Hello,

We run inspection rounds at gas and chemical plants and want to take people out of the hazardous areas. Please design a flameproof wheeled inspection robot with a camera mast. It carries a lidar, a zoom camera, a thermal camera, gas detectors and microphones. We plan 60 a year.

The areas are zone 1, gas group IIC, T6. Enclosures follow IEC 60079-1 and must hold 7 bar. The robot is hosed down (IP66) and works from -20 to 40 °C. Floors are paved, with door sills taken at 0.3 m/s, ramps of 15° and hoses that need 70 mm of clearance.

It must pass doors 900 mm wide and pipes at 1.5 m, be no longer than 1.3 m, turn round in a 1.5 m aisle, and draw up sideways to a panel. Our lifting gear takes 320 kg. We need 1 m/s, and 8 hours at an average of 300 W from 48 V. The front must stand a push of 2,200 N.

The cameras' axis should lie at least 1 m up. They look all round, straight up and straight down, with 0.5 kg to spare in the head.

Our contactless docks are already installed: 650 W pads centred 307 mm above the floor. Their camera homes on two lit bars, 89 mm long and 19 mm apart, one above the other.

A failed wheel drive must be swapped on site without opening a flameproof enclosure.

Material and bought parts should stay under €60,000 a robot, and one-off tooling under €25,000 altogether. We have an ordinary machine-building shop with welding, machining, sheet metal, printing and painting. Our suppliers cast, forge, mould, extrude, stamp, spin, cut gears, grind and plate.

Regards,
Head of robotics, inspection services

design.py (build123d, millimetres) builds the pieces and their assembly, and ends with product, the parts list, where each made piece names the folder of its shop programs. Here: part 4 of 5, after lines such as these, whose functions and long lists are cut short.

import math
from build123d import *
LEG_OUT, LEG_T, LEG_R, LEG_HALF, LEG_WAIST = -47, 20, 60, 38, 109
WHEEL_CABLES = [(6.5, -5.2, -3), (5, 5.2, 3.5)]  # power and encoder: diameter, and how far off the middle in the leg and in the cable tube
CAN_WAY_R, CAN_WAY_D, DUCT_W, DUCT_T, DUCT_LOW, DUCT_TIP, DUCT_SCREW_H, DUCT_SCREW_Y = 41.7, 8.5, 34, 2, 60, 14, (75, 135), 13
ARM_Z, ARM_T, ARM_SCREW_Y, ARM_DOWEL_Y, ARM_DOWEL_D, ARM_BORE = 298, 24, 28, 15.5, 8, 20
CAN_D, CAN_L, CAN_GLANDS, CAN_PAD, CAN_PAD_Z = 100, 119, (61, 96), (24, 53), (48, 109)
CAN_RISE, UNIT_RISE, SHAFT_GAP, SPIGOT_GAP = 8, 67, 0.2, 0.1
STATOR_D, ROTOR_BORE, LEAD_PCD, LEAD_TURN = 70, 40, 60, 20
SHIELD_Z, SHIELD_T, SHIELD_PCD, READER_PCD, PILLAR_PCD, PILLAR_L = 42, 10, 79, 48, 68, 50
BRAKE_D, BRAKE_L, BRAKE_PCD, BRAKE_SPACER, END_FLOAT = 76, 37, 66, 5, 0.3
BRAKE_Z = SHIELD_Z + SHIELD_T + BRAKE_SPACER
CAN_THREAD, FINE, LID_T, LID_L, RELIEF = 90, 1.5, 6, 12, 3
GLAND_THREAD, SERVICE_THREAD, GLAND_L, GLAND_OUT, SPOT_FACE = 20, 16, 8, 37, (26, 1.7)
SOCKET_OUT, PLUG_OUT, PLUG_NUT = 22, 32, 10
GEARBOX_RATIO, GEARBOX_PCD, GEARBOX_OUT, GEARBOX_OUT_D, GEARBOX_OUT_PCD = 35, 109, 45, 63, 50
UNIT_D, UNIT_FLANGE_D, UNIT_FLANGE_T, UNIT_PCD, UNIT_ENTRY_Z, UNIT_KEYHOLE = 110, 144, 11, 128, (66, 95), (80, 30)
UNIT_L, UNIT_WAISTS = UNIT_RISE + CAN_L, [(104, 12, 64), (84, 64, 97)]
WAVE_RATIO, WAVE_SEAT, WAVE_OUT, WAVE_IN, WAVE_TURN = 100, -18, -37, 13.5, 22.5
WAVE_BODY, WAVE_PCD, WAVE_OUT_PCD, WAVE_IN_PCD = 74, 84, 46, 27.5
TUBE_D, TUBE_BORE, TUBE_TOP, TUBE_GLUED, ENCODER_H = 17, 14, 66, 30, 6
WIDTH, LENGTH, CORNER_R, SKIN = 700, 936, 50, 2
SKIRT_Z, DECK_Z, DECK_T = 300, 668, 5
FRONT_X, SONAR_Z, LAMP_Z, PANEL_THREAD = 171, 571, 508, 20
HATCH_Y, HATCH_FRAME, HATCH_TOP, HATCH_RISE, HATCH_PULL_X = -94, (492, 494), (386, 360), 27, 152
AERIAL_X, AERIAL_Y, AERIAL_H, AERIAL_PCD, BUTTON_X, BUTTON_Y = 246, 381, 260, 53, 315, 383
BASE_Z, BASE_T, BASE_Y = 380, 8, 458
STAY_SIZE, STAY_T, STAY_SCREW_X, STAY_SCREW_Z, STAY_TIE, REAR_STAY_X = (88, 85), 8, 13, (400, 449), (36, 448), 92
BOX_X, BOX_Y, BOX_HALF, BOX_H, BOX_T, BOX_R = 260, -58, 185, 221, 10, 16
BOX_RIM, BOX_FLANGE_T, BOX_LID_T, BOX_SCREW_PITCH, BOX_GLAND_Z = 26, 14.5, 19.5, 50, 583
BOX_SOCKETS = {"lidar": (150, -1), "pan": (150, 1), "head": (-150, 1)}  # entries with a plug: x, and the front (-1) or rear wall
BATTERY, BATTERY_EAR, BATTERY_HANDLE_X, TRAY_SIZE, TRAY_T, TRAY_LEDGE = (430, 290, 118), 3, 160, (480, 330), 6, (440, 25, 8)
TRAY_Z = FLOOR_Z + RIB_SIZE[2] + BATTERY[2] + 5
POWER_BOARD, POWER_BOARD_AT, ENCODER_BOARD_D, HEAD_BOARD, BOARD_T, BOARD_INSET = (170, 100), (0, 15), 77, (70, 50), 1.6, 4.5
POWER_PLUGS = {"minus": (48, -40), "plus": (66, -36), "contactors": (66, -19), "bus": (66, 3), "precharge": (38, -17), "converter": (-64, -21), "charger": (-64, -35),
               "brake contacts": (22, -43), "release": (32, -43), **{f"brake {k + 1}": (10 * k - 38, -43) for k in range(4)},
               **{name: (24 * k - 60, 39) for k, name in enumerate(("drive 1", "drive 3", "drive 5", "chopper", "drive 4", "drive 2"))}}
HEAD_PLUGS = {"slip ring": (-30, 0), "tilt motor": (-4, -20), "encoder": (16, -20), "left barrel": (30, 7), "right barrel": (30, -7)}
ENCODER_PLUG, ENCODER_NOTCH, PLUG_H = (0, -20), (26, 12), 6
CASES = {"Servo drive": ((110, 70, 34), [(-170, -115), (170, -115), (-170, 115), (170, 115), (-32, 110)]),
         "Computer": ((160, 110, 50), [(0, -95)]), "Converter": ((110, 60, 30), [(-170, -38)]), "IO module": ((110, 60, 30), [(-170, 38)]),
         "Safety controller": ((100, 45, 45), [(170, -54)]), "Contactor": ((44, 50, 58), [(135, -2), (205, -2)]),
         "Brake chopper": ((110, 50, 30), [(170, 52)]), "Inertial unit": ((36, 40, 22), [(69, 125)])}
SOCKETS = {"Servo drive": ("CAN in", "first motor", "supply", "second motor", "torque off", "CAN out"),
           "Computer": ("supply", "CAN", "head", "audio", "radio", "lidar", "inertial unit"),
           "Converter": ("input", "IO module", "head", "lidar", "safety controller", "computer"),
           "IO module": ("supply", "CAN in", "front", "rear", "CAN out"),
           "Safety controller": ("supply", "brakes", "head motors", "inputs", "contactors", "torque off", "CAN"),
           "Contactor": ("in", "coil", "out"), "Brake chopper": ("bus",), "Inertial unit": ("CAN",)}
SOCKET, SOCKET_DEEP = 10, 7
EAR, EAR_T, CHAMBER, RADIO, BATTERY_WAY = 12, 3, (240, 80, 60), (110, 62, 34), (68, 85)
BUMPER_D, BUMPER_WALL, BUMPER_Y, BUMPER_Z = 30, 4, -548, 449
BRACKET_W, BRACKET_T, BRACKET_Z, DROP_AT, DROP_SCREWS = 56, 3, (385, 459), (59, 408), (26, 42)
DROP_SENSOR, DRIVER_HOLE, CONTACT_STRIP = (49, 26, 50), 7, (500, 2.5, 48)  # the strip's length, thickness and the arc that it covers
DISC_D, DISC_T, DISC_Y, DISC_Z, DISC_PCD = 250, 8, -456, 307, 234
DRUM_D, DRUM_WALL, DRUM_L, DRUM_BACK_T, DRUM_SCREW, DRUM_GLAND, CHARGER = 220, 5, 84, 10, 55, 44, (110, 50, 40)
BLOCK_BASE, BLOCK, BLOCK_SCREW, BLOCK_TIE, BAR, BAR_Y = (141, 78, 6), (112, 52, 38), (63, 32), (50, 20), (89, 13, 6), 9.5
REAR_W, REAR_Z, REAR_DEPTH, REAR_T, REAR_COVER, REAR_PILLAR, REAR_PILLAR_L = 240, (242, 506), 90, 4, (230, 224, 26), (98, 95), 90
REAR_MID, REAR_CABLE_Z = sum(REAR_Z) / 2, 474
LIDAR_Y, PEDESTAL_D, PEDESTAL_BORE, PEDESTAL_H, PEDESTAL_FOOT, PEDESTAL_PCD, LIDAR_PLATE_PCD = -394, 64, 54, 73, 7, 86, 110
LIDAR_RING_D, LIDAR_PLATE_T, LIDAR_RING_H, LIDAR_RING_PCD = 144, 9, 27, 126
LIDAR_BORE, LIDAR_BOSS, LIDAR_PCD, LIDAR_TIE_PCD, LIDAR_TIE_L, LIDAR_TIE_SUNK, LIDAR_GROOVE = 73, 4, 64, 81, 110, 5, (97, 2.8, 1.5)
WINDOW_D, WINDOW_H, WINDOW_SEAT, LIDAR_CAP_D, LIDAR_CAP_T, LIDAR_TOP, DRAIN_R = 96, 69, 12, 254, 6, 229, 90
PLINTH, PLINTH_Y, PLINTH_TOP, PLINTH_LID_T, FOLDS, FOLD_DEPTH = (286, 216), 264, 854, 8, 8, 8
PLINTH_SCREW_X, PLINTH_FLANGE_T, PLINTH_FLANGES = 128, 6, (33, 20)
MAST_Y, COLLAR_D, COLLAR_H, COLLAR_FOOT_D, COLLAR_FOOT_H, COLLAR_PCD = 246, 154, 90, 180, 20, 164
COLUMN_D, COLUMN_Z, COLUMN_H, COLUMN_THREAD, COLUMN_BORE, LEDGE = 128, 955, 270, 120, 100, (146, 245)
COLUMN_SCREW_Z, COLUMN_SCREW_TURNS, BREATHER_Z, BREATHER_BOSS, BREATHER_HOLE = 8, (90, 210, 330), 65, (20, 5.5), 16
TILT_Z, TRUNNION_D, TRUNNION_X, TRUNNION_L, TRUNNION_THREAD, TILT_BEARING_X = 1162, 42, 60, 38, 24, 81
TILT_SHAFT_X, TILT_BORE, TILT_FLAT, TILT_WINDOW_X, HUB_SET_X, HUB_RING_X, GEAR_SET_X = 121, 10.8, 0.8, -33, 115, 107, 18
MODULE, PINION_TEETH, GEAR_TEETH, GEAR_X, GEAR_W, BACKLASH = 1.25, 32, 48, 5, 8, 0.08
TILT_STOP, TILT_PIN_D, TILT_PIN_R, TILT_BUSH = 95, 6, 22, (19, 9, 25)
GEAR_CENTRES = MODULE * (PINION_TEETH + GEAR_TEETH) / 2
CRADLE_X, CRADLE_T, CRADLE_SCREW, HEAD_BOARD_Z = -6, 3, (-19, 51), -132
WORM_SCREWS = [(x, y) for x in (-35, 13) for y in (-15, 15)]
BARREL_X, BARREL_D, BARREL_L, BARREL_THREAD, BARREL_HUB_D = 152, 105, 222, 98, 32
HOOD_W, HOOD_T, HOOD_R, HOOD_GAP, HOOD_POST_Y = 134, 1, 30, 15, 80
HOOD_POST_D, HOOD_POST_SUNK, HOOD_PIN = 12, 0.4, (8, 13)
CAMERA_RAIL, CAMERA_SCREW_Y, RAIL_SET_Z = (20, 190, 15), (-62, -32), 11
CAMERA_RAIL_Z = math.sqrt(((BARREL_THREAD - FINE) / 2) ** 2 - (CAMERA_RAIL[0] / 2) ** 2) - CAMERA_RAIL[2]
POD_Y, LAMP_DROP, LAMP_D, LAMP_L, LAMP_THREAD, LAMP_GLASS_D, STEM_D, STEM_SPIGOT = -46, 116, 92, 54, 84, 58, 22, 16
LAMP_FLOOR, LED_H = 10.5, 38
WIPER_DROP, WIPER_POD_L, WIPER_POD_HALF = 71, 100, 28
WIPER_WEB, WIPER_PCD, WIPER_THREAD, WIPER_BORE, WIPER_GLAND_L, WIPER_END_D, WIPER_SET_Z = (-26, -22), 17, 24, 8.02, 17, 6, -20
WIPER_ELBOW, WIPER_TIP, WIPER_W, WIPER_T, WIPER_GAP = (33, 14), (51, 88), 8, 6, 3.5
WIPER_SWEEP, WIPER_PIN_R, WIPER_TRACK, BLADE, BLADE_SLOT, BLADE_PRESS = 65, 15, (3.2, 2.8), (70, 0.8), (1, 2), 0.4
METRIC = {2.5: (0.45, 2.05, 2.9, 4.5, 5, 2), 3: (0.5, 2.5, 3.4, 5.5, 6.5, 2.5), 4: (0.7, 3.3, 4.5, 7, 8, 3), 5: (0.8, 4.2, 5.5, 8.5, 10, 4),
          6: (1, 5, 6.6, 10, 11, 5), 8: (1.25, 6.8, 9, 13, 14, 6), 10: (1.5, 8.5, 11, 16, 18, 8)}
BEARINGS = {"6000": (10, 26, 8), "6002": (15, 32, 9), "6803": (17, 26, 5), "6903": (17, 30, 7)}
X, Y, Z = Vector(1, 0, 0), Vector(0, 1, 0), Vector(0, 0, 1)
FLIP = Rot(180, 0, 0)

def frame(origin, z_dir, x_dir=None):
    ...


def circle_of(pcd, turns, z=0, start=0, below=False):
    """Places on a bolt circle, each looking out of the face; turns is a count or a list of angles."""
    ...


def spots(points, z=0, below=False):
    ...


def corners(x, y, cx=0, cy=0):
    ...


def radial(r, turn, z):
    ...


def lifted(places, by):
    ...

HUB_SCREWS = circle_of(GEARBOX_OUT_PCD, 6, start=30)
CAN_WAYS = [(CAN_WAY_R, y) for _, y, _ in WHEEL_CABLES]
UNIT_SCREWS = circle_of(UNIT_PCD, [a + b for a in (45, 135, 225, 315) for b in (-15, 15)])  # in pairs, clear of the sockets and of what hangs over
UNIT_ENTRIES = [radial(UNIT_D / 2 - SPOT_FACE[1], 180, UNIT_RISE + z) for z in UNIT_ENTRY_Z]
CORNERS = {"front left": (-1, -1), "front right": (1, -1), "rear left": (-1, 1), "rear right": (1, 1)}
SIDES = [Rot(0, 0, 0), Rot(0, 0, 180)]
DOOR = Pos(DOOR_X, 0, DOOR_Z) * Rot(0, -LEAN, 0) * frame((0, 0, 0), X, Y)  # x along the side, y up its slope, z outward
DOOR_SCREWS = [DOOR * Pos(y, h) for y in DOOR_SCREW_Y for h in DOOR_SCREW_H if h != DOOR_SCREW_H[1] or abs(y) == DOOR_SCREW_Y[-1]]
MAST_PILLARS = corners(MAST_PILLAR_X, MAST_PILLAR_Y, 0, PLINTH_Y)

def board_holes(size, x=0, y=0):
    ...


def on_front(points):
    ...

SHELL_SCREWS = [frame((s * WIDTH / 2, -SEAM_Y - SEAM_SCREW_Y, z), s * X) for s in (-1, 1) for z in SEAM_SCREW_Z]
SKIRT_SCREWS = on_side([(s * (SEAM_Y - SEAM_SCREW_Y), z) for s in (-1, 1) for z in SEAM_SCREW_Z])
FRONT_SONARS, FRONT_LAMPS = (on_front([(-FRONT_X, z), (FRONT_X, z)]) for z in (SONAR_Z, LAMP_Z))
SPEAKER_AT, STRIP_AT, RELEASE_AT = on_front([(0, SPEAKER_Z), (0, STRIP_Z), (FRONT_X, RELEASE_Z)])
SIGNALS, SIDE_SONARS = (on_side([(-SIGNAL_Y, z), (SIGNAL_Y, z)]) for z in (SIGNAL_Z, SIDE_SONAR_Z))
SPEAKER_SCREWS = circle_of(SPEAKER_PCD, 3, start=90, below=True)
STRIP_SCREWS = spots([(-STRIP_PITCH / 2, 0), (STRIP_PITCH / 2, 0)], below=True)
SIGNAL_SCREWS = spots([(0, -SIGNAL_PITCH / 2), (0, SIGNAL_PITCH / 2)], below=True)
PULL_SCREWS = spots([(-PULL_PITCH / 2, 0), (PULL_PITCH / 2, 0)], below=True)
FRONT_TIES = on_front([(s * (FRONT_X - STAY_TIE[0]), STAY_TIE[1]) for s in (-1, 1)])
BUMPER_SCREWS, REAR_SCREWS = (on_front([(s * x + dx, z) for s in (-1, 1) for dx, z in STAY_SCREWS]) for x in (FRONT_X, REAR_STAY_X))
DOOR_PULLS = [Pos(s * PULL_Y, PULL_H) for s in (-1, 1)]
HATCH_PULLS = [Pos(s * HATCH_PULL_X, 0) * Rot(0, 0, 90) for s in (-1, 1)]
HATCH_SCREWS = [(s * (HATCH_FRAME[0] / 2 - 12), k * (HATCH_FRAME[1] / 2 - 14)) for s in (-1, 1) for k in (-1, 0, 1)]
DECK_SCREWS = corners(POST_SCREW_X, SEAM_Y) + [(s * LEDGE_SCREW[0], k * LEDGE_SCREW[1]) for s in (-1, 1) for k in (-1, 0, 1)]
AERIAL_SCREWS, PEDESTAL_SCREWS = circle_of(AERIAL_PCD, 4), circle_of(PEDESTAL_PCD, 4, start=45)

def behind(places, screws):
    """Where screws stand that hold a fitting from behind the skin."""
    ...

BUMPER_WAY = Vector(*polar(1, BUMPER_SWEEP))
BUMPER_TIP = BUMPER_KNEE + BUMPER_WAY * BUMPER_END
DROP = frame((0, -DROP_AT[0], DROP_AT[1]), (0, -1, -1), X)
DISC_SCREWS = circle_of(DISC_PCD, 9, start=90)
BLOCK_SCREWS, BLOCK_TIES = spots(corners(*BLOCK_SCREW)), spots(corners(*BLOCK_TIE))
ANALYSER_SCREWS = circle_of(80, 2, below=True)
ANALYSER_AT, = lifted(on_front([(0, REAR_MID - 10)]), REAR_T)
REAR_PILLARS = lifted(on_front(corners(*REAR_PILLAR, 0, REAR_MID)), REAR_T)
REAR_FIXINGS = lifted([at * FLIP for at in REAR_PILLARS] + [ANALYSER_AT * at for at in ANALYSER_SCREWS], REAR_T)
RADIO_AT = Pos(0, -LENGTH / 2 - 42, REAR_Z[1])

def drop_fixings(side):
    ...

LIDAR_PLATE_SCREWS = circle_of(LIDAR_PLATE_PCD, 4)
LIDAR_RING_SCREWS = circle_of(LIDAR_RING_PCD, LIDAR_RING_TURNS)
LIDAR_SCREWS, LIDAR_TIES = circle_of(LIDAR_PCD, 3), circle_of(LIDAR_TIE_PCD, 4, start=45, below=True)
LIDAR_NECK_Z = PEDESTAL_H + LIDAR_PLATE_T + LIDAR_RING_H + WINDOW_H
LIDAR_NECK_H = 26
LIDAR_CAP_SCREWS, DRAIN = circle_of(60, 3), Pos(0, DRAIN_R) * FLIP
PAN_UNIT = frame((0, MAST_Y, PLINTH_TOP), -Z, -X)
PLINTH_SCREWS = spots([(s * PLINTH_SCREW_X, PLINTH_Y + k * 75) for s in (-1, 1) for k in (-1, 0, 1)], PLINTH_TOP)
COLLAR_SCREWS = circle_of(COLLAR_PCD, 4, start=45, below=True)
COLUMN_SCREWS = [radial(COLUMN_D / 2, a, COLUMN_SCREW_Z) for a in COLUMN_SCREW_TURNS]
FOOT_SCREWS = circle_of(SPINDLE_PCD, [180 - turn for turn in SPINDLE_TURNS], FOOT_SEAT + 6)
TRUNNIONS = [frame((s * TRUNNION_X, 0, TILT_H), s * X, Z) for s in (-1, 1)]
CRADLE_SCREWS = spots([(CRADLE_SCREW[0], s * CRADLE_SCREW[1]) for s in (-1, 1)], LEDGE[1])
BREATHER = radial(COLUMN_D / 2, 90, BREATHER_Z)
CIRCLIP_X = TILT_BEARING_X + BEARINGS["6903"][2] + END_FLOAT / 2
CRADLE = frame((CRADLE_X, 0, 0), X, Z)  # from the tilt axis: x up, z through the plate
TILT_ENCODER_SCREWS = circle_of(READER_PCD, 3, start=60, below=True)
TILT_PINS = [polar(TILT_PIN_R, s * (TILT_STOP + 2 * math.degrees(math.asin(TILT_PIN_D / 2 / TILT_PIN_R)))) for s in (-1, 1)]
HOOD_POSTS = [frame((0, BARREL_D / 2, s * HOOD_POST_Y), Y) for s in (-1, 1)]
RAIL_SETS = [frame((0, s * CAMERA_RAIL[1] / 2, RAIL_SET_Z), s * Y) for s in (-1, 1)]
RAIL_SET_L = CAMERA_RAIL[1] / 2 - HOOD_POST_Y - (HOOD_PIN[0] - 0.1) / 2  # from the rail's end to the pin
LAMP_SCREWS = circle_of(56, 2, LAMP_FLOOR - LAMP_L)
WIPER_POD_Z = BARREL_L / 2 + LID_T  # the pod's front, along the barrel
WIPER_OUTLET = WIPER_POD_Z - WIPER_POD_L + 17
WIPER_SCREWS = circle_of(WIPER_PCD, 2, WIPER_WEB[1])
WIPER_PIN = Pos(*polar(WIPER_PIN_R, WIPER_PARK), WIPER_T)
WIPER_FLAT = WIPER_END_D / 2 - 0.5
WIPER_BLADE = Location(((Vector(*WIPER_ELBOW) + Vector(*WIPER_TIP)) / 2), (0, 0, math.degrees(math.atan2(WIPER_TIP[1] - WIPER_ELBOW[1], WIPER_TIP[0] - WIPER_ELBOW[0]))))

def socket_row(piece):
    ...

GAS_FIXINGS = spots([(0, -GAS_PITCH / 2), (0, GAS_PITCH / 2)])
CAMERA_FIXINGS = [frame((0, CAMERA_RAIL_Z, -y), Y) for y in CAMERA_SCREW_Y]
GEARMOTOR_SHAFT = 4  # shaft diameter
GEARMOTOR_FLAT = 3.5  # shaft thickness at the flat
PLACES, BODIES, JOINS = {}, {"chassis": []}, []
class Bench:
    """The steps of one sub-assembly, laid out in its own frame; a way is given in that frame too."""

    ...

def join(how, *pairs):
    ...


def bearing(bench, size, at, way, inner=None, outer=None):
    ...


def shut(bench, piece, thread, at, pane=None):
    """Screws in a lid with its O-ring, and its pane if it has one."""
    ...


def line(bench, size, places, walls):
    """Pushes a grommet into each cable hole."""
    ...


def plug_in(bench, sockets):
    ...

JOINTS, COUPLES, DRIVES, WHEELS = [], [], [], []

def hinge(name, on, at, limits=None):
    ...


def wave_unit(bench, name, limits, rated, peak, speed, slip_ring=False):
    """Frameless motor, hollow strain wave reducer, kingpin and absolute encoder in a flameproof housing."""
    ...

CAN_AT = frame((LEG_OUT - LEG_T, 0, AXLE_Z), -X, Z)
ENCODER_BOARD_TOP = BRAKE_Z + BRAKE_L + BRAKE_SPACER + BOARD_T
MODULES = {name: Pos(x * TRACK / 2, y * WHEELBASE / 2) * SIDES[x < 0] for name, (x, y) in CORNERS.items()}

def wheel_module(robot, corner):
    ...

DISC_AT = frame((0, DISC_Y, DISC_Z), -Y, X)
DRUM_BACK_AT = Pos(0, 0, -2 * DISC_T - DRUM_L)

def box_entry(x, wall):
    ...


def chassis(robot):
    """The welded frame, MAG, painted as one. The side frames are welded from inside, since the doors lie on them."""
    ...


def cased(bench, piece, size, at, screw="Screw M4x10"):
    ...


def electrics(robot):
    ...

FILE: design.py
def receiver(robot):
    drum = robot.aside("receiver", DISC_AT)
    tube = drum.put("Receiver drum", Pos(0, 0, -2 * DISC_T))
    drum.put("Receiver flange", Pos(0, 0, -DISC_T), weld=[tube])
    drum.put("Receiver back", DRUM_BACK_AT, -Z, weld=[tube])
    cased(drum, "Charger", CHARGER, DRUM_BACK_AT * Pos(0, -15))
    drum.fit("Cable gland", [DRUM_BACK_AT * Pos(0, DRUM_GLAND, -DRUM_BACK_T) * FLIP])
    face = drum.aside("face")
    face.put("Receiver face")
    block = face.put("Docking block")
    face.fit("Screw M3x30", lifted(BLOCK_TIES, BLOCK[2] - 15))
    for y in (-BAR_Y, BAR_Y):
        face.put("Light bar", Pos(0, y, BLOCK[2] - BAR[2] + 1), glue=[block])
    face.put("Receiver coil", Pos(0, 0, -DISC_T), -Z)
    face.fit("Screw M4x20", lifted(BLOCK_SCREWS, BLOCK_BASE[2]))
    drum.add(face)
    drum.fit("Countersunk screw M4x16", DISC_SCREWS)
    robot.add(drum, -Y)
    robot.fit("Screw M6x18", [DISC_AT * DRUM_BACK_AT * at for at in spots(corners(DRUM_SCREW, DRUM_SCREW), -DRUM_BACK_T - STAY_T, below=True)], 30)


def through_panel(bench, parts, at, wall=SKIN):
    bench.unit([(piece, None) for piece in parts], at, Plane(at).z_dir)
    bench.fit("Lock nut", [at * Pos(0, 0, -wall) * FLIP], 60)


def on_panel(bench, piece, places, screws):
    bench.fit(piece, places)
    bench.fit("Screw M3x6", behind(places, screws), 30)

def shell(robot):
    for k, side in enumerate(SIDES):
        door = robot.aside(f"door {k + 1}", side * DOOR)
        door.put("Side door")
        on_panel(door, "Flush pull", DOOR_PULLS, PULL_SCREWS)
        robot.add(door, Plane(side).x_dir)
        robot.fit("Button screw M4x6", [side * at for at in DOOR_SCREWS])
        skirt = robot.aside(f"skirt {k + 1}", side)
        skirt.put("Side skirt")
        for at in SIGNALS:
            light = [skirt.copy("Signal light", at), skirt.copy("Signal lens blue", at), skirt.copy("Signal lens red", at * SIDES[1])]
            skirt.step(light, X, 80)
        skirt.fit("Screw M3x6", behind(SIGNALS, SIGNAL_SCREWS), 30)
        for at in SIDE_SONARS:
            through_panel(skirt, ("Side sonar", "Side sonar face"), at)
        robot.add(skirt, Plane(side).x_dir)
        robot.fit("Button screw M4x6", [side * at for at in SKIRT_SCREWS])
    nose = robot.aside("nose")
    nose.put("Front shell")
    for at in FRONT_SONARS:
        through_panel(nose, ("Front sonar", "Front sonar face"), at)
    for at in FRONT_LAMPS:
        through_panel(nose, ("Head lamp",), at)
    nose.unit([("Speaker", None), ("Speaker dome", None)], SPEAKER_AT, -Y)
    nose.fit("Screw M3x6", behind([SPEAKER_AT], SPEAKER_SCREWS), 60)
    on_panel(nose, "Light strip", [STRIP_AT], STRIP_SCREWS)
    robot.add(nose, -Y)
    back = robot.aside("back", SIDES[1])
    back.put("Rear shell")
    for at in FRONT_SONARS:
        through_panel(back, ("Side sonar", "Side sonar face"), at)
    through_panel(back, ("Release socket",), RELEASE_AT)
    robot.add(back, Y)
    robot.fit("Button screw M4x6", [side * at for side in SIDES for at in SHELL_SCREWS] + FRONT_TIES)

    hoop = robot.aside("bumper")
    tube = hoop.put("Bumper", Pos(0, BUMPER_Y, BUMPER_Z))
    brackets = [Pos(s * FRONT_X, -LENGTH / 2) for s in (-1, 1)]
    for at in brackets:
        cheeks = [hoop.put("Bumper cheek", at * Pos(s * (BRACKET_W - BRACKET_T) / 2, 0), Y, weld=[tube]) for s in (-1, 1)]
        hoop.put("Bumper foot", at, Y, weld=cheeks)
    tips = [frame((s * BUMPER_TIP.X, BUMPER_Y + BUMPER_TIP.Y, BUMPER_Z), (s * BUMPER_WAY.X, BUMPER_WAY.Y, 0)) for s in (-1, 1)]
    join("press", *[(cap, tube) for cap in hoop.fit("Tube plug", tips)])
    robot.add(hoop, -Y)
    robot.fit("Button screw M6x12", lifted(BUMPER_SCREWS, BRACKET_T), 30)
    line(robot, "7x29", [frame((STAY_SCREW_X - FRONT_X, BUMPER_Y + BUMPER_D / 2, BUMPER_Z), Y)], [tube])
    robot.put("Contact strip", Pos(0, BUMPER_Y, BUMPER_Z), -Y, glue=[tube])
    line(robot, "12x13", [frame((s * FRONT_X, SKIN + STAY_T - LENGTH / 2, sum(STAY_SCREW_Z) / 2), Y) for s in (-1, 1)], ["Stay-1", "Stay-2"])
    for s, bracket in zip((-1, 1), brackets):
        at = bracket * Pos(s * (BRACKET_W - 2 * BRACKET_T - DROP_SENSOR[0]) / 2, 0) * DROP
        robot.fit("Drop sensor", [at], 120)
        robot.fit("Button screw M4x8", [at * screw for screw in lifted(drop_fixings(s), BRACKET_T)], 30)

    tail = robot.aside("rear unit", SIDES[1])
    bracket = tail.put("Rear bracket")
    line(tail, "22x4", [RADIO_AT * Pos(0, 0, -REAR_T) * FLIP], [bracket])
    tail.fit("Cover spacer", REAR_PILLARS, 150)
    tail.fit("Gas analyser", [ANALYSER_AT], 150)
    tail.fit("Countersunk screw M4x12", REAR_FIXINGS)
    cased(tail, "Radio", RADIO, RADIO_AT, "Button screw M4x8")
    robot.add(tail, Y)
    robot.fit("Button screw M6x12", [tail.at * at for at in lifted(REAR_SCREWS, REAR_T)], 150)
    line(robot, "22x5", [tail.at * at for at in lifted(on_front([(0, REAR_CABLE_Z)]), REAR_T)], [bracket])
    robot.put("Rear cover", tail.at * lifted(on_front([(0, REAR_MID)]), REAR_T + REAR_PILLAR_L)[0], Y)
    robot.fit("Button screw M4x8", [tail.at * at for at in lifted(REAR_PILLARS, REAR_PILLAR_L + SKIN)])


def deck(robot):
    top = robot.aside("rear deck", Pos(0, 0, DECK_Z))
    top.put("Rear deck")
    for s, use in ((-1, "Power"), (1, "Stop")):
        through_panel(top, (f"{use} button", f"{use} knob"), Pos(s * BUTTON_X, BUTTON_Y), DECK_T)
        at = Pos(s * AERIAL_X, AERIAL_Y)
        top.unit([("Aerial base", None), ("Aerial", None)], at)
        top.fit("Screw M3x8", [at * screw for screw in lifted(AERIAL_SCREWS, 4)], 20)
    robot.add(top)

    front = robot.aside("front deck", top.at)
    line(front, "22x5", [Pos(0, LIDAR_Y)], [front.put("Front deck")])
    hatch = front.aside("hatch", Pos(0, HATCH_Y))
    rim = hatch.put("Hatch frame")
    hatch.put("Hatch", Pos(0, 0, HATCH_RISE), weld=[rim])
    on_panel(hatch, "Flush pull", [Pos(0, 0, HATCH_RISE) * at for at in HATCH_PULLS], PULL_SCREWS)
    front.add(hatch)
    front.fit("Button screw M4x8", [Pos(0, HATCH_Y) * at for at in spots(HATCH_SCREWS, SKIN)])
    lidar(front.shifted(Pos(0, LIDAR_Y)))
    plug_in(robot, [box_entry(*BOX_SOCKETS["lidar"])])  # its service loop lets the deck stand 300 above its place meanwhile
    robot.add(front)
    robot.fit("Countersunk screw M4x10", spots(DECK_SCREWS, DECK_Z))


def lidar(bench):
    bench.put("Lidar pedestal")
    bench.fit("Screw M4x12", lifted(PEDESTAL_SCREWS, PEDESTAL_FOOT), 100)
    foot = bench.aside("lidar", Pos(0, 0, PEDESTAL_H))
    foot.put("Lidar plate")
    foot.put("Lidar", Pos(0, 0, LIDAR_PLATE_T + LIDAR_BOSS))
    foot.fit("Screw M3x8", lifted(LIDAR_SCREWS, LIDAR_PLATE_T + LIDAR_BOSS + 3), 120)
    foot.fit("Cable gland", [FLIP])
    bench.add(foot)
    plate = bench.shifted(Pos(0, 0, PEDESTAL_H + LIDAR_PLATE_T))
    plate.fit("Countersunk screw M4x20", LIDAR_PLATE_SCREWS, 150)
    plate.put("O ring 95x2", Pos(0, 0, -LIDAR_GROOVE[2] / 2))
    dome = plate.aside("lidar dome")
    ring = dome.put("Lidar ring")
    glass = dome.put("Lidar window", Pos(0, 0, LIDAR_RING_H - WINDOW_SEAT), glue=[ring])
    dome.put("Lidar neck", Pos(0, 0, LIDAR_RING_H + WINDOW_H), glue=[glass])
    dome.fit("Tie screw", lifted(LIDAR_TIES, -LIDAR_TIE_SUNK), 150)
    plate.add(dome)
    plate.fit("Screw M3x16", lifted(LIDAR_RING_SCREWS, 10), 200)
    cap = bench.aside("lidar cap", Pos(0, 0, LIDAR_NECK_Z + LIDAR_NECK_H))
    cap.put("Lidar cap")
    cap.fit("Drain nipple", [DRAIN])
    bench.add(cap)
    bench.fit("Countersunk screw M4x12", lifted(LIDAR_CAP_SCREWS, LIDAR_NECK_Z + LIDAR_NECK_H + LIDAR_CAP_T))


COLUMN_AT = Pos(0, MAST_Y, COLUMN_Z)
TILT_AT = frame((0, MAST_Y, TILT_Z), X, Z)
WORM_AT = TILT_AT * Pos(-GEAR_CENTRES, 0, CRADLE_X)
BARRELS = {s: frame((s * BARREL_X, MAST_Y, TILT_Z), -Y, X) for s in (-1, 1)}
WIPER_AT = BARRELS[-1] * Pos(0, -WIPER_DROP, WIPER_POD_Z)
LAMP_AT = BARRELS[1] * Pos(0, -LAMP_DROP, -POD_Y + LAMP_L / 2 + 3)


def plinth(robot):
    ribs = robot.aside("plinth", Pos(0, PLINTH_Y, DECK_Z))
    walls = []
    for k, piece in enumerate(("Plinth front", "Plinth side") * 2):
        turn = Rot(0, 0, 90 * k)
        walls.append(ribs.put(piece, turn * Pos(0, -PLINTH[1 - k % 2] / 2), -Plane(turn).y_dir, weld=walls[-1:] + (walls[:1] if k == 3 else [])))
    robot.add(ribs)
    robot.fit("Screw M6x25", spots(MAST_PILLARS, DECK_Z + PLINTH_FLANGE_T), 250)
    base = robot.aside("mast base")
    base.put("Plinth top")
    unit = base.aside("pan unit", PAN_UNIT)
    wave_unit(unit, "pan", (-180, 180), 10, 20, 30, slip_ring=True)  # the drive's current is limited to these
    base.add(unit)
    base.fit("Screw M6x18", [PAN_UNIT * at for at in lifted(UNIT_SCREWS, PLINTH_LID_T)], 30)
    base.fit("Cable gland", [PAN_UNIT * at for at in UNIT_ENTRIES])
    shut(base, "Motor lid", CAN_THREAD, PAN_UNIT * Pos(0, 0, UNIT_L))
    collar = Pos(0, MAST_Y, PLINTH_TOP)
    base.put("Collar", collar)
    base.fit("Screw M6x18", [collar * at for at in lifted(COLLAR_SCREWS, PLINTH_LID_T)], 30)
    base.put("Column foot", COLUMN_AT, body="pan")
    base.fit("Screw M6x18", [COLUMN_AT * at for at in FOOT_SCREWS], 120, "pan")
    base.put("O ring 115x2", COLUMN_AT * Pos(0, 0, 17.5), body="pan")
    robot.add(base)
    robot.fit("Countersunk screw M5x14", PLINTH_SCREWS)
    for x, wall in (BOX_SOCKETS["pan"], BOX_SOCKETS["head"]):  # by hand, through the window in the floor
        robot.step([robot.copy("Cable plug", box_entry(x, wall) * Pos(0, 0, SOCKET_OUT))], path=(15 * Y, -120 * Z, -0.7 * x * X, -400 * Z))


def camera_barrel(robot, side):
    """Welded aside with its hub, posts and pod, set on the tilt shaft, and then filled."""
    tube = robot.aside("left barrel" if side < 0 else "right barrel", BARRELS[side], "tilt")
    shell_ = tube.put("Camera barrel" if side < 0 else "Thermal barrel")
    hub = frame((side * (TRUNNION_X + TRUNNION_L + 1 - BARREL_X), 0, 0), side * X, Z)
    tube.put("Barrel hub", hub, -side * X, weld=[shell_])
    join("weld", *[(post, shell_) for post in tube.fit("Hood post", lifted(HOOD_POSTS, -HOOD_POST_SUNK))])
    if side < 0:
        pod = BARRELS[side].inverse() * WIPER_AT
        saddle = tube.put("Wiper pod", pod, -Y, weld=[shell_])
        tube.put("Pod bushing", frame((0, -(BARREL_THREAD - FINE) / 2, WIPER_OUTLET), -Y), Y, 20, glue=[shell_, saddle])
        drive = tube.aside("wiper drive", pod)
        seat = Pos(0, 0, WIPER_WEB[0])
        motor = [drive.copy("Wiper gearbox", seat * Rot(0, 0, 45)), drive.copy("Wiper motor shaft", seat * Rot(0, 0, 270), "wiper")]
        drive.step([*motor, drive.copy("Wiper motor", seat * Rot(0, 0, 45))], Z, 150)
        drive.put("Wiper shaft", body="wiper")
        drive.fit("Set screw M3x4", [radial(GEARMOTOR_FLAT - GEARMOTOR_SHAFT / 2 + 4, 270, WIPER_SET_Z)], body="wiper")
        tube.add(drive, -Z, 150)
        tube.fit("Screw M2.5x6", [pod * at for at in WIPER_SCREWS])
        gland = tube.put("Wiper gland", pod, glue=[saddle])  # locks and seals its thread
        tube.put("Shaft seal 8", pod * Pos(0, 0, -1), press=[gland])
        tube.fit("Stopping plug", [pod * Pos(0, 0, -WIPER_POD_L) * FLIP])
        DRIVES.append({"joint": "wiper", "by": motor, "rated": 0.25, "peak": 0.38, "speed": 150})
    else:
        lamp = BARRELS[side].inverse() * LAMP_AT
        stem = tube.put("Lamp stem", frame((0, -BARREL_D / 2, -POD_Y), -Y), -Y, weld=[shell_])
        tube.put("Lamp housing", lamp, -Y, weld=[stem])
        tube.put("LED module", lamp * Pos(0, 0, LAMP_FLOOR - LAMP_L))
        tube.fit("Screw M3x8", [lamp * at for at in lifted(LAMP_SCREWS, 4)])
        shut(tube, "Lamp bezel", LAMP_THREAD, lamp, ("Lamp glass", 0))
    robot.add(tube, side * X)
    fill = robot.shifted(BARRELS[side], "tilt")
    fill.fit("Set screw M5x8", [hub * radial(TUBE_D / 2 - TILT_FLAT + 8, 0, HUB_SET_X - TRUNNION_X - TRUNNION_L - 1)], 150)
    camera = fill.aside(f"{tube.name} camera")
    rail = frame((0, CAMERA_RAIL_Z, 0), Y, X)
    camera.put("Camera rail", rail)
    camera.put("Zoom camera" if side < 0 else "Thermal camera", way=-Y)
    camera.fit("Screw M3x16", lifted(CAMERA_FIXINGS, CAMERA_RAIL[2] - 4))
    fill.add(camera, path=(-9 * Y, 400 * Z))  # along the barrel under the posts' pins, then up on to them
    fill.fit("Set screw M4x8", [rail * at for at in lifted(RAIL_SETS, 8 - RAIL_SET_L)])
    fill.put("Sun hood", Pos(0, BARREL_D / 2 + HOOD_GAP + HOOD_T), Y)
    fill.fit("Button screw M4x6", lifted(HOOD_POSTS, HOOD_GAP + HOOD_T))
    shut(fill, "Barrel lid", BARREL_THREAD, Pos(0, 0, -BARREL_L / 2) * FLIP)
    front = Pos(0, 0, BARREL_L / 2)
    shut(fill, *(("Camera bezel", BARREL_THREAD, front, ("Camera glass", 0)) if side < 0 else ("Thermal guard", BARREL_THREAD, front, ("Germanium window", 0))))


def head(robot):
    column = robot.aside("column", body="pan")
    tube = column.put("Column", COLUMN_AT)
    column.put("Breather boss", COLUMN_AT * BREATHER, Y, weld=[tube])
    column.fit("Breather", [COLUMN_AT * BREATHER * Pos(0, 0, BREATHER_BOSS[1])])
    cradle = column.aside("cradle", Pos(0, MAST_Y, TILT_Z))
    worm = cradle.at.inverse() * WORM_AT
    pinion_at = worm * Rot(0, 0, 180 + 180 / PINION_TEETH)
    plate = cradle.put("Tilt cradle")
    cradle.put("Tilt bush", CRADLE * Pos(0, 0, CRADLE_T), X, press=[plate])
    join("press", *[(pin, plate) for pin in cradle.fit("Cradle pin", [CRADLE * at for at in spots(TILT_PINS)])])
    motor = [cradle.copy("Tilt gearbox", worm), cradle.copy("Tilt motor shaft", pinion_at, "tilt pinion")]
    cradle.step([*motor, cradle.copy("Tilt motor", worm), cradle.copy("Tilt motor tags", worm)], -X, 100)
    cradle.fit("Button screw M4x8", [worm * at for at in spots(WORM_SCREWS, CRADLE_T)])
    pinion_at *= Pos(0, 0, GEAR_X - CRADLE_X)
    pinion = cradle.put("Tilt pinion", pinion_at, X, body="tilt pinion", glue=motor[1:])  # retaining compound, besides the set screw
    cradle.fit("Set screw M3x6", [pinion_at * radial(9, 0, -3)], 15, "tilt pinion")
    _, ring = cradle.unit([("Encoder reader", None), ("Encoder ring", "tilt")], CRADLE * FLIP, -X)
    cradle.fit("Screw M3x10", [CRADLE * at for at in lifted(TILT_ENCODER_SCREWS, ENCODER_H)])
    holes = board_holes(HEAD_BOARD, HEAD_BOARD_Z)
    cradle.fit("Standoff M3x8", [CRADLE * at for at in spots(holes, CRADLE_T)])
    cradle.put("Head board", CRADLE * Pos(HEAD_BOARD_Z, 0, CRADLE_T + 8), X)
    cradle.fit("Screw M3x6", [CRADLE * at for at in spots(holes, CRADLE_T + 8 + BOARD_T)])
    column.add(cradle)
    trunnions = column.fit("Trunnion", [COLUMN_AT * at for at in TRUNNIONS])
    join("glue", *[(trunnion, tube) for trunnion in trunnions])  # locks and seals their threads
    wheel = column.aside("gear", TILT_AT * Pos(0, 0, GEAR_X), "tilt")
    gear = wheel.put("Tilt gear")
    wheel.put("Gear pin", Pos(TILT_PIN_R, 0, -6), -Z, press=[gear])
    column.add(wheel)
    shaft = column.put("Tilt shaft", TILT_AT, X, body="tilt", glue=[ring])
    column.fit("Screw M3x10", [COLUMN_AT * at for at in lifted(CRADLE_SCREWS, CRADLE_T)])  # only now, since the shaft has found the cradle's place
    column.fit("Set screw M4x8", [TILT_AT * radial(TUBE_D / 2 - TILT_FLAT + 8, 0, GEAR_SET_X)], body="tilt")
    for s, trunnion in zip((-1, 1), trunnions):
        along = lambda x: frame((s * x, MAST_Y, TILT_Z), s * X, Z)
        inner, outer = bearing(column, "6903", along(TILT_BEARING_X), s * X, inner="tilt")
        join("press", (inner, shaft), (outer, trunnion))
        column.put("Circlip", along(CIRCLIP_X), s * X, body="tilt")
        column.put("Shaft seal 17", along(TRUNNION_X + TRUNNION_L) * FLIP, s * X, press=[trunnion])
        column.put("O ring 14x1.5", along(HUB_RING_X), s * X, body="tilt")
    shut(column, "Column lid", COLUMN_THREAD, COLUMN_AT * Pos(0, 0, COLUMN_H))
    robot.add(column)
    robot.fit("Countersunk screw M4x10", [COLUMN_AT * at for at in COLUMN_SCREWS], body="pan")
    for side in (-1, 1):
        camera_barrel(robot, side)
    wiper = robot.aside("wiper", WIPER_AT * Pos(0, 0, WIPER_GAP), "wiper")
    arm = wiper.put("Wiper arm")
    wiper.put("Wiper blade", WIPER_BLADE, -Z, glue=[arm])
    wiper.put("Wiper pin", WIPER_PIN * FLIP, -Z, press=[arm])
    robot.add(wiper, -Y)
    robot.fit("Set screw M3x5", [wiper.at * radial(WIPER_FLAT + 5, 270, WIPER_T / 2)], body="wiper")
    hinge("tilt", "pan", TILT_AT, (-90, 90))
    hinge("tilt pinion", "pan", WORM_AT)
    hinge("wiper", "tilt", WIPER_AT, (0, WIPER_SWEEP))
    COUPLES.append({"follows": "tilt pinion", "drive": "tilt", "ratio": -GEAR_TEETH / PINION_TEETH, "between": [pinion, gear]})
    # 3.5 N m at 10 rpm through 48 : 32; the worm holds the head without current
    DRIVES.append({"joint": "tilt", "by": motor, "rated": 5, "peak": 7.5, "speed": 40})


def build_order():
    robot = Bench("")
    chassis(robot)
    for corner in CORNERS:
        wheel_module(robot, corner)
    for stage in (electrics, receiver, shell, deck, plinth, head):
        stage(robot)
    return robot.steps


# ---------------------------------------------------------------- what each piece is

ALU, SHEET_ALU, STEEL, STAINLESS = "aluminium 6061-T6", "aluminium 5052-H32", "structural steel S355", "stainless steel 304"
ORANGE, BLACK, DARK, POLISHED, SILVER = "#f5843c paint", "#26272a paint", "#3b3c3f paint", "polished stainless steel", "#dedcd8 paint"


def thread(male, d, start, end, pitch=FINE):
    return {"male": male, "d": d, "pitch": pitch, "from": [0, 0, start], "to": [0, 0, end]}


def threads_at(places, d, depth, pitch=None):
    return [{"male": False, "d": d, "pitch": pitch or METRIC[d][0], "from": list(at.position), "to": list((at * Pos(0, 0, -depth)).position)} for at in places]


def lid_thread(d):
    return [thread(True, d, -RELIEF, -LID_L)]


def mouth_thread(d, z, way=1):
    return [thread(False, d, z - way * RELIEF, z - way * (LID_L + 1))]


BARREL_THREADS = mouth_thread(BARREL_THREAD, BARREL_L / 2) + mouth_thread(BARREL_THREAD, -BARREL_L / 2, -1)
THREADS = {"Motor can": mouth_thread(CAN_THREAD, CAN_L), "Unit housing": mouth_thread(CAN_THREAD, UNIT_L), "Motor lid": lid_thread(CAN_THREAD),
           "Column": mouth_thread(COLUMN_THREAD, COLUMN_H) + threads_at(TRUNNIONS, TRUNNION_THREAD, 11, FINE), "Column lid": lid_thread(COLUMN_THREAD),
           "Trunnion": [thread(True, TRUNNION_THREAD, -2.5, -11)], "Camera barrel": BARREL_THREADS, "Thermal barrel": BARREL_THREADS,
           "Camera bezel": lid_thread(BARREL_THREAD), "Thermal guard": lid_thread(BARREL_THREAD), "Barrel lid": lid_thread(BARREL_THREAD),
           "Lamp housing": mouth_thread(LAMP_THREAD, 0), "Lamp bezel": lid_thread(LAMP_THREAD), "Wiper gland": [thread(True, WIPER_THREAD, -2.5, -13.5)]}

MADE = [
    (STEEL, BLACK, ["Base plate", "Box wall", "Box flange", "Floor rib", "Corner post", "Side frame", "Stay", "Hanger", "Cross tube", "Receiver bracket",
                    "Tray ledge", "Front gusset", "Rear gusset", "Sensor tab", "Bumper", "Bumper foot", "Bumper cheek"]),
    (SHEET_ALU, ORANGE, ["Front shell", "Rear shell", "Side skirt", "Side door", "Front deck", "Rear deck"]),
    (SHEET_ALU, DARK, ["Rear cover", "Cable cover"]),
    (SHEET_ALU, BLACK, ["Hatch", "Hatch frame", "Rear bracket"]),
    (SHEET_ALU, "aluminium", ["Tray"]),
    (ALU, DARK, ["Leg", "Steering arm", "Motor can", "Motor lid", "Unit housing", "Seal cap", "Receiver drum", "Receiver flange", "Receiver back", "Box lid"]),
    (ALU, BLACK, ["Lidar neck", "Lidar cap", "Plinth top"]),
    ("aluminium 6063-T6", DARK, ["Plinth front", "Plinth side"]),
    (ALU, SILVER, ["Rim", "Hub cover"]),
    (ALU, "aluminium", ["Hub", "Bearing shield", "Rotor sleeve", "Spindle", "Output flange", "Camera rail", "Lidar plate", "Lidar ring", "Mast pillar"]),
    ("alloy steel 42CrMo4", "steel", ["Rotor shaft"]),
    ("steel C45", "steel", ["Tilt pinion"]),
    ("phosphor bronze", "bronze", ["Tilt gear", "Wiper shaft"]),
    (STAINLESS, "stainless steel", ["Cable tube", "Tilt shaft", "Tilt cradle"]),
    (STAINLESS, POLISHED, ["Lidar pedestal", "Collar", "Column foot", "Column", "Column lid", "Trunnion", "Camera barrel", "Thermal barrel", "Barrel hub", "Camera bezel",
                           "Thermal guard", "Barrel lid", "Sun hood", "Hood post", "Lamp housing", "Lamp bezel", "Lamp stem", "Wiper pod", "Wiper gland", "Breather boss"]),
    (ALU, BLACK, ["Wiper arm"]),
    ("acetal (POM)", "#46474a plastic", ["Receiver face", "Hub cap"]),
    ("ABS", "#46474a plastic", ["Docking block"]),
    ("rubber NR", "#2c2c2e rubber", ["Tyre"]),
    ("rubber EPDM", "black rubber", ["Wiper blade"]),
    ("FR4", "green", ["Power board", "Head board", "Encoder board"]),
]
# Every screw goes in with medium thread locker, glands and plugs with thread sealant.
SCREWS = {"Screw": "ISO4762", "Button screw": "ISO7380", "Countersunk screw": "ISO10642", "Set screw": "ISO4026"}


def sold(name, material, finish, grams, threads=None, **more):
    return {"bought": name, "material": material, "finish": finish, "grams": grams, **({"threads": threads} if threads else {}), **more}


def standoff(m, length, stud, grams):
    ends = [thread(True, m, 0, -stud, METRIC[m][0]), thread(False, m, length, length - min(2.5 * m, length - 1), METRIC[m][0])]
    return sold(f"male-female hexagon standoff M{m} x {length} + {stud}", "brass", "nickel", grams, ends)


DRIVE_MOTOR = "frameless torque motor 70 x 18, bore 40, 1.25 N m"
STEER_MOTOR = "frameless torque motor 70 x 10, bore 40, 0.75 N m"
GEARBOX = "planetary gearbox 90, two stages, 35 to 1, 80 N m, flange output on taper roller bearings, lip seal"
WAVE = "strain wave reducer, hollow unit 20, 100 to 1, 40 N m, bore 21"
BRAKE = "spring-applied brake 2 N m, 48 V 14 W, bore 10, 76 x 37, flange"
ENCODER = "absolute magnetic ring encoder 39, bore 17, 18 bit, 5 V"
SLIP_RING = "capsule slip ring 22, 18 ways of 2 A with Ethernet"
TILT_MOTOR = "worm gear motor 24 V 10 rpm, 3.5 N m, 58 x 40, shaft 8 mm"
WIPER_MOTOR = "planetary gear motor 22 mm, 24 V, 90 rpm, 0.25 N m"
SONAR, SIDE_SONAR = "ultrasonic sensor M20, 24 V, Ex mb, bright bezel", "ultrasonic sensor M20, 24 V, Ex mb, black bezel"
SIGNAL, SPEAKER = "potted two-colour LED signal light 36 x 116, 24 V 2 W", "intercom speaker 107 with amplifier, 24 V 10 W, Ex mb"
STOP, AERIAL = "flameproof emergency stop button M20, stainless, twist release, 2 NC", "glass-fibre aerial 260 for Wi-Fi and 5G, flange base"
PANEL = [thread(True, PANEL_THREAD, 0, -16)]
POWER = "flameproof selector M20, stainless: off, on, and a sprung position for reset, 2 NO"
NEEDLES = "needle roller bearing NA4912 C4, 60 x 85 x 25, static rating 114 kN"
ENTRY = [thread(True, GLAND_THREAD, 0, -GLAND_L)]
BOUGHT = {
    "Drive stator": sold(DRIVE_MOTOR, "laminated silicon steel", "steel", 160.6), "Drive windings": sold(DRIVE_MOTOR, "copper, potted", "copper", 110),
    "Drive rotor": sold(DRIVE_MOTOR, "steel ring with neodymium magnets", "nickel", 112.5), "Drive leads": sold(DRIVE_MOTOR, "copper wire in ptfe", "green", 0.6),
    "Steering stator": sold(STEER_MOTOR, "laminated silicon steel", "steel", 89), "Steering windings": sold(STEER_MOTOR, "copper, potted", "copper", 103),
    "Steering rotor": sold(STEER_MOTOR, "steel ring with neodymium magnets", "nickel", 72), "Steering leads": sold(STEER_MOTOR, "copper wire in ptfe", "green", 0.6),
    "Gearbox housing": sold(GEARBOX, "alloy steel", "blackened steel", 2000), "Gearbox input": sold(GEARBOX, "alloy steel", "steel", 100),
    "Gearbox output": sold(GEARBOX, "alloy steel", "steel", 460, threads_at(lifted(HUB_SCREWS, GEARBOX_OUT), 6, 11)),
    "Wave reducer housing": sold(WAVE, "alloy steel", "grey steel", 938),
    "Wave reducer output": sold(WAVE, "bearing steel", "bright steel", 276, threads_at(circle_of(WAVE_OUT_PCD, 8, WAVE_SEAT - WAVE_OUT), 4, 6)),
    "Wave reducer input": sold(WAVE, "alloy steel", "bright steel", 120, threads_at(circle_of(WAVE_IN_PCD, 6, WAVE_SEAT - WAVE_IN, below=True), 3, 4.5)),
    "Brake body": sold(BRAKE, "mild steel S235", "zinc steel", 764), "Brake disc": sold(BRAKE, "steel hub, aluminium disc with linings", "black linings", 53),
    "Encoder reader": sold(ENCODER, "potted board", "green", 22), "Encoder ring": sold(ENCODER, "stainless steel 430", "steel", 24),
    "Encoder magnet": {"bought": "MAGNET 6x2.5"},
    "Slip ring case": sold(SLIP_RING, "PBT-GF30", "black plastic", 22), "Slip ring rotor": sold(SLIP_RING, "PBT-GF30", "black plastic", 6),
    "Tilt gearbox": sold(TILT_MOTOR, "zinc alloy", "zinc alloy", 230, threads_at(spots(WORM_SCREWS), 4, 6)), "Tilt motor": sold(TILT_MOTOR, "nickel steel", "nickel", 160),
    "Tilt motor tags": sold(TILT_MOTOR, "brass", "brass", 0.22), "Tilt motor shaft": sold(TILT_MOTOR, "steel", "steel", 18.7),
    "Wiper gearbox": sold(WIPER_MOTOR, "steel and zinc", "steel", 32.5, threads_at(circle_of(WIPER_PCD, 4, start=45), 2.5, 4)),
    "Wiper motor": sold(WIPER_MOTOR, "zinc steel", "grey zinc steel", 48), "Wiper motor shaft": sold(WIPER_MOTOR, "steel C45", "steel", 2),
    **{f"Bearing {size} {ring} ring": {"bought": f"BEARING {size}"} for size in BEARINGS for ring in ("inner", "outer")},
    "Bearing NA4912 inner ring": sold(NEEDLES, "bearing steel", "bright steel", 155), "Bearing NA4912 outer ring": sold(NEEDLES, "bearing steel", "bright steel", 275),
    **{f"O ring {size}": {"bought": f"ORING {size}"} for size in ("14x1.5", "64x2", "81x2", "87x2", "93x2", "95x2", "115x2", "117x2")},
    "Lid seal": sold("O-ring 525 x 3, NBR", "rubber NBR", "black rubber", 15),
    "Can bushing": sold("potted line bushing 8.5 x 25 for a cable to 6.5 mm", "brass", "brass", 4),
    "Tube bushing": sold("potted line bushing 14 x 25 for two cables, with fine-stranded PTFE cores, pairs and drain wires on its inner side", "brass", "brass", 16),
    "Pod bushing": sold("potted line bushing 8.5 x 11 for two cores", "brass", "brass", 4),
    "Tilt bush": sold("flanged plain bush 17 x 19 x 9", "sintered bronze", "bronze", 5),
    "Shaft seal 8": sold("sealing ring G 8 x 12 x 3, NBR", "rubber NBR", "black rubber", 0.5),
    "Shaft seal 60": sold("rotary shaft seal 60 x 85 x 8, type A, fkm", "rubber FKM", "black rubber", 34),
    "Shaft seal 17": sold("rotary shaft seal 17 x 30 x 7, type A, fkm", "rubber FKM", "black rubber", 5),
    "Circlip": sold("shaft circlip DIN 471 17 x 1, groove 16.2 x 1.1", "spring steel", "blackened steel", 0.8, flexible=True),
    "Key 5x16": sold("parallel key DIN6885 A 5 x 5 x 16, steel C45", "steel C45", "steel", 3), "Key 3x12": sold("parallel key DIN6885 A 3 x 3 x 12, steel C45", "steel C45", "steel", 0.8),
    "Leg dowel": sold("hardened dowel pin 8 m6 x 24, steel, ISO 8734", "hardened steel, 60 HRC", "ground steel", 9.5),
    "Stop pin": sold("hardened dowel pin 8 m6 x 32, steel, ISO 8734", "hardened steel, 60 HRC", "ground steel", 12.6),
    "Wiper pin": {"bought": "ISO2338 2.5x12"}, "Cradle pin": {"bought": "ISO2338 6x10"}, "Gear pin": {"bought": "ISO2338 6x12"},
    "Tie screw": sold("extra-long socket cap screw M3 x 110, class 12.9", "alloy steel", "blackened steel", 6.5, [thread(True, 3, 18 - LIDAR_TIE_L, -LIDAR_TIE_L, METRIC[3][0])]),
    "Standoff M3x8": standoff(3, 8, 6, 1.6), "Standoff M3x50": standoff(3, PILLAR_L, 6, 10),
    "Cover spacer": sold("round spacer 12 x 90, M4 at both ends", "aluminium", "black paint", 27, threads_at([Pos(0, 0, REAR_PILLAR_L), FLIP], 4, 12)),
    "Brake spacer": sold("spacer sleeve 4.3 x 8 x 5, stainless", STAINLESS, "stainless steel", 1.4),
    "Lock nut": sold("hex lock nut M20x1.5, 24 across flats, 3 high", "brass", "nickel", 4.5, [thread(False, PANEL_THREAD, 3, 0)]),
    "Cable gland": sold("flameproof barrier cable gland M20 x 1.5, cable 6 to 12 mm", "brass", "nickel", 105, ENTRY),
    "Service gland": sold("flameproof cable gland M16 x 1.5 with stopping plug, black", "brass", DARK, 95, [thread(True, SERVICE_THREAD, 0, -GLAND_L)]),
    "Socket": sold("flameproof keyed socket M20 x 1.5 with potted leads, 3 contacts of 25 A and 16 of 2 A", "brass", "nickel", 55,
                   ENTRY + [thread(True, GLAND_THREAD, SOCKET_OUT, SOCKET_OUT - PLUG_NUT - 2)]),
    "Cable plug": sold("flameproof keyed cable plug with coupling nut, cable 7 to 10 mm", "brass", "nickel", 65, [thread(False, GLAND_THREAD, 0, -PLUG_NUT)]),
    "Release socket": sold("flameproof socket M20 x 1.5 with screw cap, 2 contacts, 48 V", "brass", DARK, 75, ENTRY),
    "Lid handle": sold("folding handle on a plate 56 x 130", "steel", "zinc steel", 190),
    "Contact strip": sold("self-adhesive safety contact strip 500 x 2.5 with 8k2 end resistor, antistatic", "rubber NBR", "black rubber", 25),
    "Drain nipple": sold("drain nipple M6", STAINLESS, "stainless steel", 6, [thread(True, 6, 0, -5, 1)]),
    "Stopping plug": sold("flameproof stopping plug M24 x 1.5", STAINLESS, POLISHED, 50, [thread(True, 24, 0, -8)]),
    "Breather": sold("flameproof sintered breather M8", STAINLESS, "stainless steel", 18, [thread(True, 8, 0, -9, 1.25)]),
    **{f"Grommet {d}x{length}": sold(f"push-in sleeve grommet for a {d} hole, {length} long", "rubber EPDM", "black rubber", round(d * d * (length + 2) / 2000, 1))
       for d, length in ((7, 29), (12, 13), (18, 8), (22, 4), (22, 5))},
    "Tube plug": sold("round tube plug 30 x 4", "TPE", "black rubber", 6),
    "Battery": sold("lithium iron phosphate battery 48 V 50 Ah with protection board, remote switch input, thermistor, 80 A fuse and two folding handles", "cells in a steel case", "#2f5f9e paint", 24000),
    "Servo drive": sold("two-axis brushless servo drive 48 V, 2 x 25 A peak, CANopen, safe torque off", "aluminium", "#1f1f22 paint", 380),
    "Computer": sold("fanless industrial computer 24 V 45 W with four Ethernet ports, CAN, RS-485 and audio", "aluminium", "aluminium", 1200),
    "Converter": sold("DC converter 48 V to 24 V 300 W, fused outputs", "aluminium", "aluminium", 420),
    "IO module": sold("CANopen I/O module 24 V, 24 inputs (digital, 4 to 20 mA), 16 switched outputs of 0.5 A", "aluminium", "#1f1f22 paint", 220),
    "Safety controller": sold("two-channel safety controller 24 V with monitored reset, safe outputs and force-guided relays, CANopen", "PA6", "#e8c21a plastic", 220),
    "Contactor": sold("DC contactor 48 V 100 A with mirror contact, coil 24 V 2 W", "PBT-GF30", "black plastic", 350),
    "Brake chopper": sold("shunt regulator 58 V with its resistor, 1 kW for 2 s", "aluminium", "aluminium", 280),
    "Inertial unit": sold("inertial measuring unit, CAN, 24 V", "aluminium", "#c8641e paint", 60),
    "Terminal chamber": sold("increased-safety terminal box 240 x 80 x 60 with terminals and glands", "aluminium", "grey paint", 1150),
    "Charger": sold("potted rectifier and charger for a wireless receiver, 54 V 12 A", "aluminium", "aluminium", 450),
    "Radio": sold("flameproof Wi-Fi and 5G router 24 V 8 W", "aluminium", "#dcdcdc paint", 520),
    "Receiver coil": sold("potted wireless charging coil 190 with ferrite, 650 W", "litz wire, ferrite, epoxy", "black plastic", 1100, threads_at(BLOCK_SCREWS, 4, 8)),
    "Light bar": sold("potted LED bar 89 x 13, 24 V 1 W", "PC", "white plastic", 9),
    "Front sonar": sold(SONAR, STAINLESS, "#e8e8e8 paint", 60, PANEL), "Front sonar face": sold(SONAR, "PBT-GF30", "#6a6a6c plastic", 1),
    "Side sonar": sold(SIDE_SONAR, STAINLESS, DARK, 60, PANEL), "Side sonar face": sold(SIDE_SONAR, "PBT-GF30", "black plastic", 1),
    "Head lamp": sold("potted LED lamp M20, 24 V 3 W, Ex mb", "PC", "white plastic", 30, PANEL),

    "Speaker": sold(SPEAKER, "aluminium", DARK, 520, threads_at(SPEAKER_SCREWS, 3, 4.5)), "Speaker dome": sold(SPEAKER, "PP", "#55565a plastic", 6),
    "Light strip": sold("potted LED strip 174 x 15, 24 V 3 W", "PC", "#2fe6ee plastic", 18, threads_at(STRIP_SCREWS, 3, 4.5)),
    "Signal light": sold(SIGNAL, "aluminium", "#55565a paint", 80, threads_at(SIGNAL_SCREWS, 3, 4.5)),
    "Signal lens blue": sold(SIGNAL, "PC", "#b5dcff plastic", 4), "Signal lens red": sold(SIGNAL, "PC", "#ff6a70 plastic", 4),
    "Flush pull": sold("flush pull 69 x 36, screwed from behind", "zinc", DARK, 75, threads_at(PULL_SCREWS, 3, 4.5)),
    "Stop button": sold(STOP, STAINLESS, POLISHED, 150, PANEL), "Stop knob": sold(STOP, STAINLESS, POLISHED, 55),
    "Power button": sold(POWER, STAINLESS, POLISHED, 150, PANEL), "Power knob": sold(POWER, STAINLESS, POLISHED, 55),
    "Aerial base": sold(AERIAL, "brass", "chrome", 260), "Aerial": sold(AERIAL, "glass fibre", "#f4f0ee plastic", 110),
    "Drop sensor": sold("laser drop sensor 49 x 26 x 50, 24 V, Ex mb", "aluminium", "#4c4d50 paint", 120, threads_at(drop_fixings(-1) + drop_fixings(1), 4, 7)),
    "Gas detector": sold("flameproof detector for methane, CO, H2S and oxygen, 24 V", "aluminium", "#8b8c8e paint", 1100, threads_at(GAS_FIXINGS, 6, 12)),
    "Sound head": sold("flameproof leak microphone, 24 V", "aluminium", "#8b8c8e paint", 650, threads_at(GAS_FIXINGS, 6, 12)),
    "Gas analyser": sold("flameproof smoke and gas sampling unit, 24 V 6 W", "aluminium", DARK, 1700, threads_at(ANALYSER_SCREWS, 4, 10)),
    "Lidar": sold("16-line lidar 55 x 88 on a flange of 72, 24 V 9 W, Ethernet", "aluminium", "#1d2466 paint", 620),
    "Lidar window": sold("coated glass tube 96 x 5 x 93", "glass", "#7f8fd8 glass", 300),
    "Camera glass": sold("stepped toughened window 72", "glass", "#9fc4b8 glass", 115), "Lamp glass": sold("stepped toughened window 58, tinted", "glass", "#404044 glass", 78),
    "Germanium window": sold("coated germanium window 44 x 3", "germanium", "#2a2a30 glass", 24),
    "Zoom camera": sold("zoom camera block 1920 x 1080, 30 x, 12 V 5 W", "aluminium", "black paint", 300, threads_at(CAMERA_FIXINGS, 3, 6)),
    "Thermal camera": sold("thermal camera core 384 x 288, 12 V 3 W", "aluminium", "black paint", 250, threads_at(CAMERA_FIXINGS, 3, 6)),
    "LED module": sold("LED spot module with reflector, 12 V 6 W", "aluminium", "aluminium", 70),
}


def pieces():
    made = {name: {"folder": name.lower().replace(" ", "_"), "material": material, "finish": finish, **({"threads": THREADS[name]} if name in THREADS else {})}
            for material, finish, names in MADE for name in names}
    screws = {name: {"bought": f"{SCREWS[kind]} {size}", "finish": "blackened steel"}
              for name in PLACES for kind, _, size in [name.rpartition(" ")] if kind in SCREWS}
    return {**made, **BOUGHT, **screws}


# ---------------------------------------------------------------- cables

def cable(d, *route, finish="black rubber"):
    """A cable through (body, point) corners, bent at three diameters' radius."""
    bodies, points = [body for body, _ in route], [Vector(p) for _, p in route]
    ways = [(b - a).normalized() for a, b in zip(points, points[1:])]
    through = [(bodies[0], points[0], ways[0])]
    for body, corner, before, after in zip(bodies[1:], points[1:], ways, ways[1:]):
        back = 3 * d * math.tan(math.radians(before.get_angle(after)) / 2)
        through += [(body, corner - before * back, before), (body, corner + after * back, after)] if back > 0.5 else [(body, corner, after)]
    through.append((bodies[-1], points[-1], ways[-1]))
    return {"d": d, "finish": finish, "through": [[body, [round(v, 2) for v in p], [round(v, 4) for v in way]] for body, p, way in through]}


def via(body, at, *points):
    return [(body, (at * Pos(p)).position) for p in points]


def fixed(*points):
    return via("chassis", Pos(), *points)


TRAY_AT = Pos(0, BOX_Y, TRAY_Z + TRAY_T)


def on_tray(*points):
    return via("chassis", TRAY_AT, *points)


def power_plug(name):
    (x, y), (cx, cy) = POWER_PLUGS[name], POWER_BOARD_AT
    return cx + x, cy + y, 8 + BOARD_T + PLUG_H


def socket(piece, name, copy=0):
    (_, _, height), places = CASES[piece]
    return places[copy][0] + socket_row(piece)[SOCKETS[piece].index(name)], places[copy][1], height - SOCKET_DEEP


LOOM_Z = 70  # the cables' level over the tray


def down_to(point):
    """Over the units on the tray, and straight down into a plug."""
    return on_tray((*point[:2], LOOM_Z), point)


def inside(d, x, wall, point, finish="grey rubber"):
    """Cores from an entry of the box to a plug on the tray."""
    low, y = BOX_GLAND_Z - TRAY_Z - TRAY_T, wall * (BOX_HALF - BOX_T - 16)
    return cable(d, *on_tray((x, wall * (BOX_HALF - GLAND_L), low), (x, y, low), (x, y, LOOM_Z)), *down_to(point), finish=finish)


def into_box(x, wall, out):
    """The last straight of a cable, from so far outside the wall into its gland or plug."""
    end = SOCKET_OUT + PLUG_OUT - 8 if (x, wall) in BOX_SOCKETS.values() else -GLAND_L
    return via("chassis", box_entry(x, wall), (0, 0, out), (0, 0, end))


def head_plug(name, out):
    """Out of a plug on the head board."""
    x, y = HEAD_PLUGS[name]
    board = Pos(0, MAST_Y, TILT_Z) * CRADLE * Pos(HEAD_BOARD_Z, 0, CRADLE_T + 8 + BOARD_T)
    return via("pan", board, (x, y, PLUG_H), (x, y, PLUG_H + out))


def unit_leads(at):
    """Inside a steering or pan unit: the stator's and the encoder's leads go round the cable tube to the first entry."""
    room, high, top = at * Pos(0, 0, UNIT_RISE), UNIT_ENTRY_Z[0], SHIELD_Z + SHIELD_T
    entry = (GLAND_L + SPOT_FACE[1] - UNIT_D / 2, 0, high)
    return [cable(4, *via("chassis", room, (LEAD_PCD / 2 + 3, 0, top), (LEAD_PCD / 2 + 3, 0, high), (12, -24, high), (-12, -24, high), (-32, 0, high), entry), finish="orange rubber"),
            cable(2.5, *via("chassis", room, (-10, 23, top + ENCODER_H), (-10, 23, high), (-32, 0, high), entry))]


def wheel_cables():
    """Two cables run from each can up the leg and the cable tube to the steering unit's upper socket; two more plug the module to the box."""
    runs = []
    for k, (corner, (sx, sy)) in enumerate(CORNERS.items()):
        module, steer = MODULES[corner], "steer " + corner
        unit, room = module * Pos(0, 0, BASE_Z), module * CAN_AT * Pos(0, 0, CAN_RISE)
        power, signal = [(*way, SHIELD_Z + 8) for way in CAN_WAYS]
        for (d, y, in_tube), start, finish in zip(WHEEL_CABLES, (power, signal), ("orange rubber", "green rubber")):
            high = UNIT_RISE + UNIT_ENTRY_Z[1]
            runs.append(cable(d, *via(steer, room, start, (CAN_WAY_R, y, -CAN_RISE - 15)), *via(steer, module, (LEG_OUT - 12.5, y, ARM_Z + 12.5), (0, in_tube, ARM_Z + 4)),
                              *via("chassis", unit, (0, in_tube, high), (GLAND_L + SPOT_FACE[1] - UNIT_D / 2, in_tube, high)), finish=finish))
        board = ENCODER_BOARD_TOP
        runs += [cable(3, *via(steer, room, (LEAD_PCD / 2, 0, SHIELD_Z + 9), power), finish="orange rubber"),
                 cable(2, *via(steer, room, (BRAKE_D / 2, power[1], BRAKE_Z + 22), (*power[:2], BRAKE_Z + 12), power)),
                 cable(2.5, *via(steer, room, (0, -ENCODER_PLUG[1], board + 3), (24, 0, board + 4), (32, 0, board - 3.6), (CAN_WAY_R, 2, board - 4.4), signal)),
                 *unit_leads(unit)]
        for entry, x, motor in zip(UNIT_ENTRIES, (18, 54), ("second motor", "first motor")):
            plug = (unit * entry * Pos(0, 0, SOCKET_OUT + PLUG_OUT - 8)).position
            bow = sx * (100 if sy < 0 and x > 18 else x), plug.Y, plug.Z
            runs += [cable(9, *fixed(plug, bow), *into_box(sx * x, sy, 90), finish="orange rubber"),
                     inside(5, sx * x, sy, socket("Servo drive", motor, k), "orange rubber")]
        runs.append(inside(2.5, sx * 54, sy, power_plug(f"brake {k + 1}"), "black rubber"))
    return runs
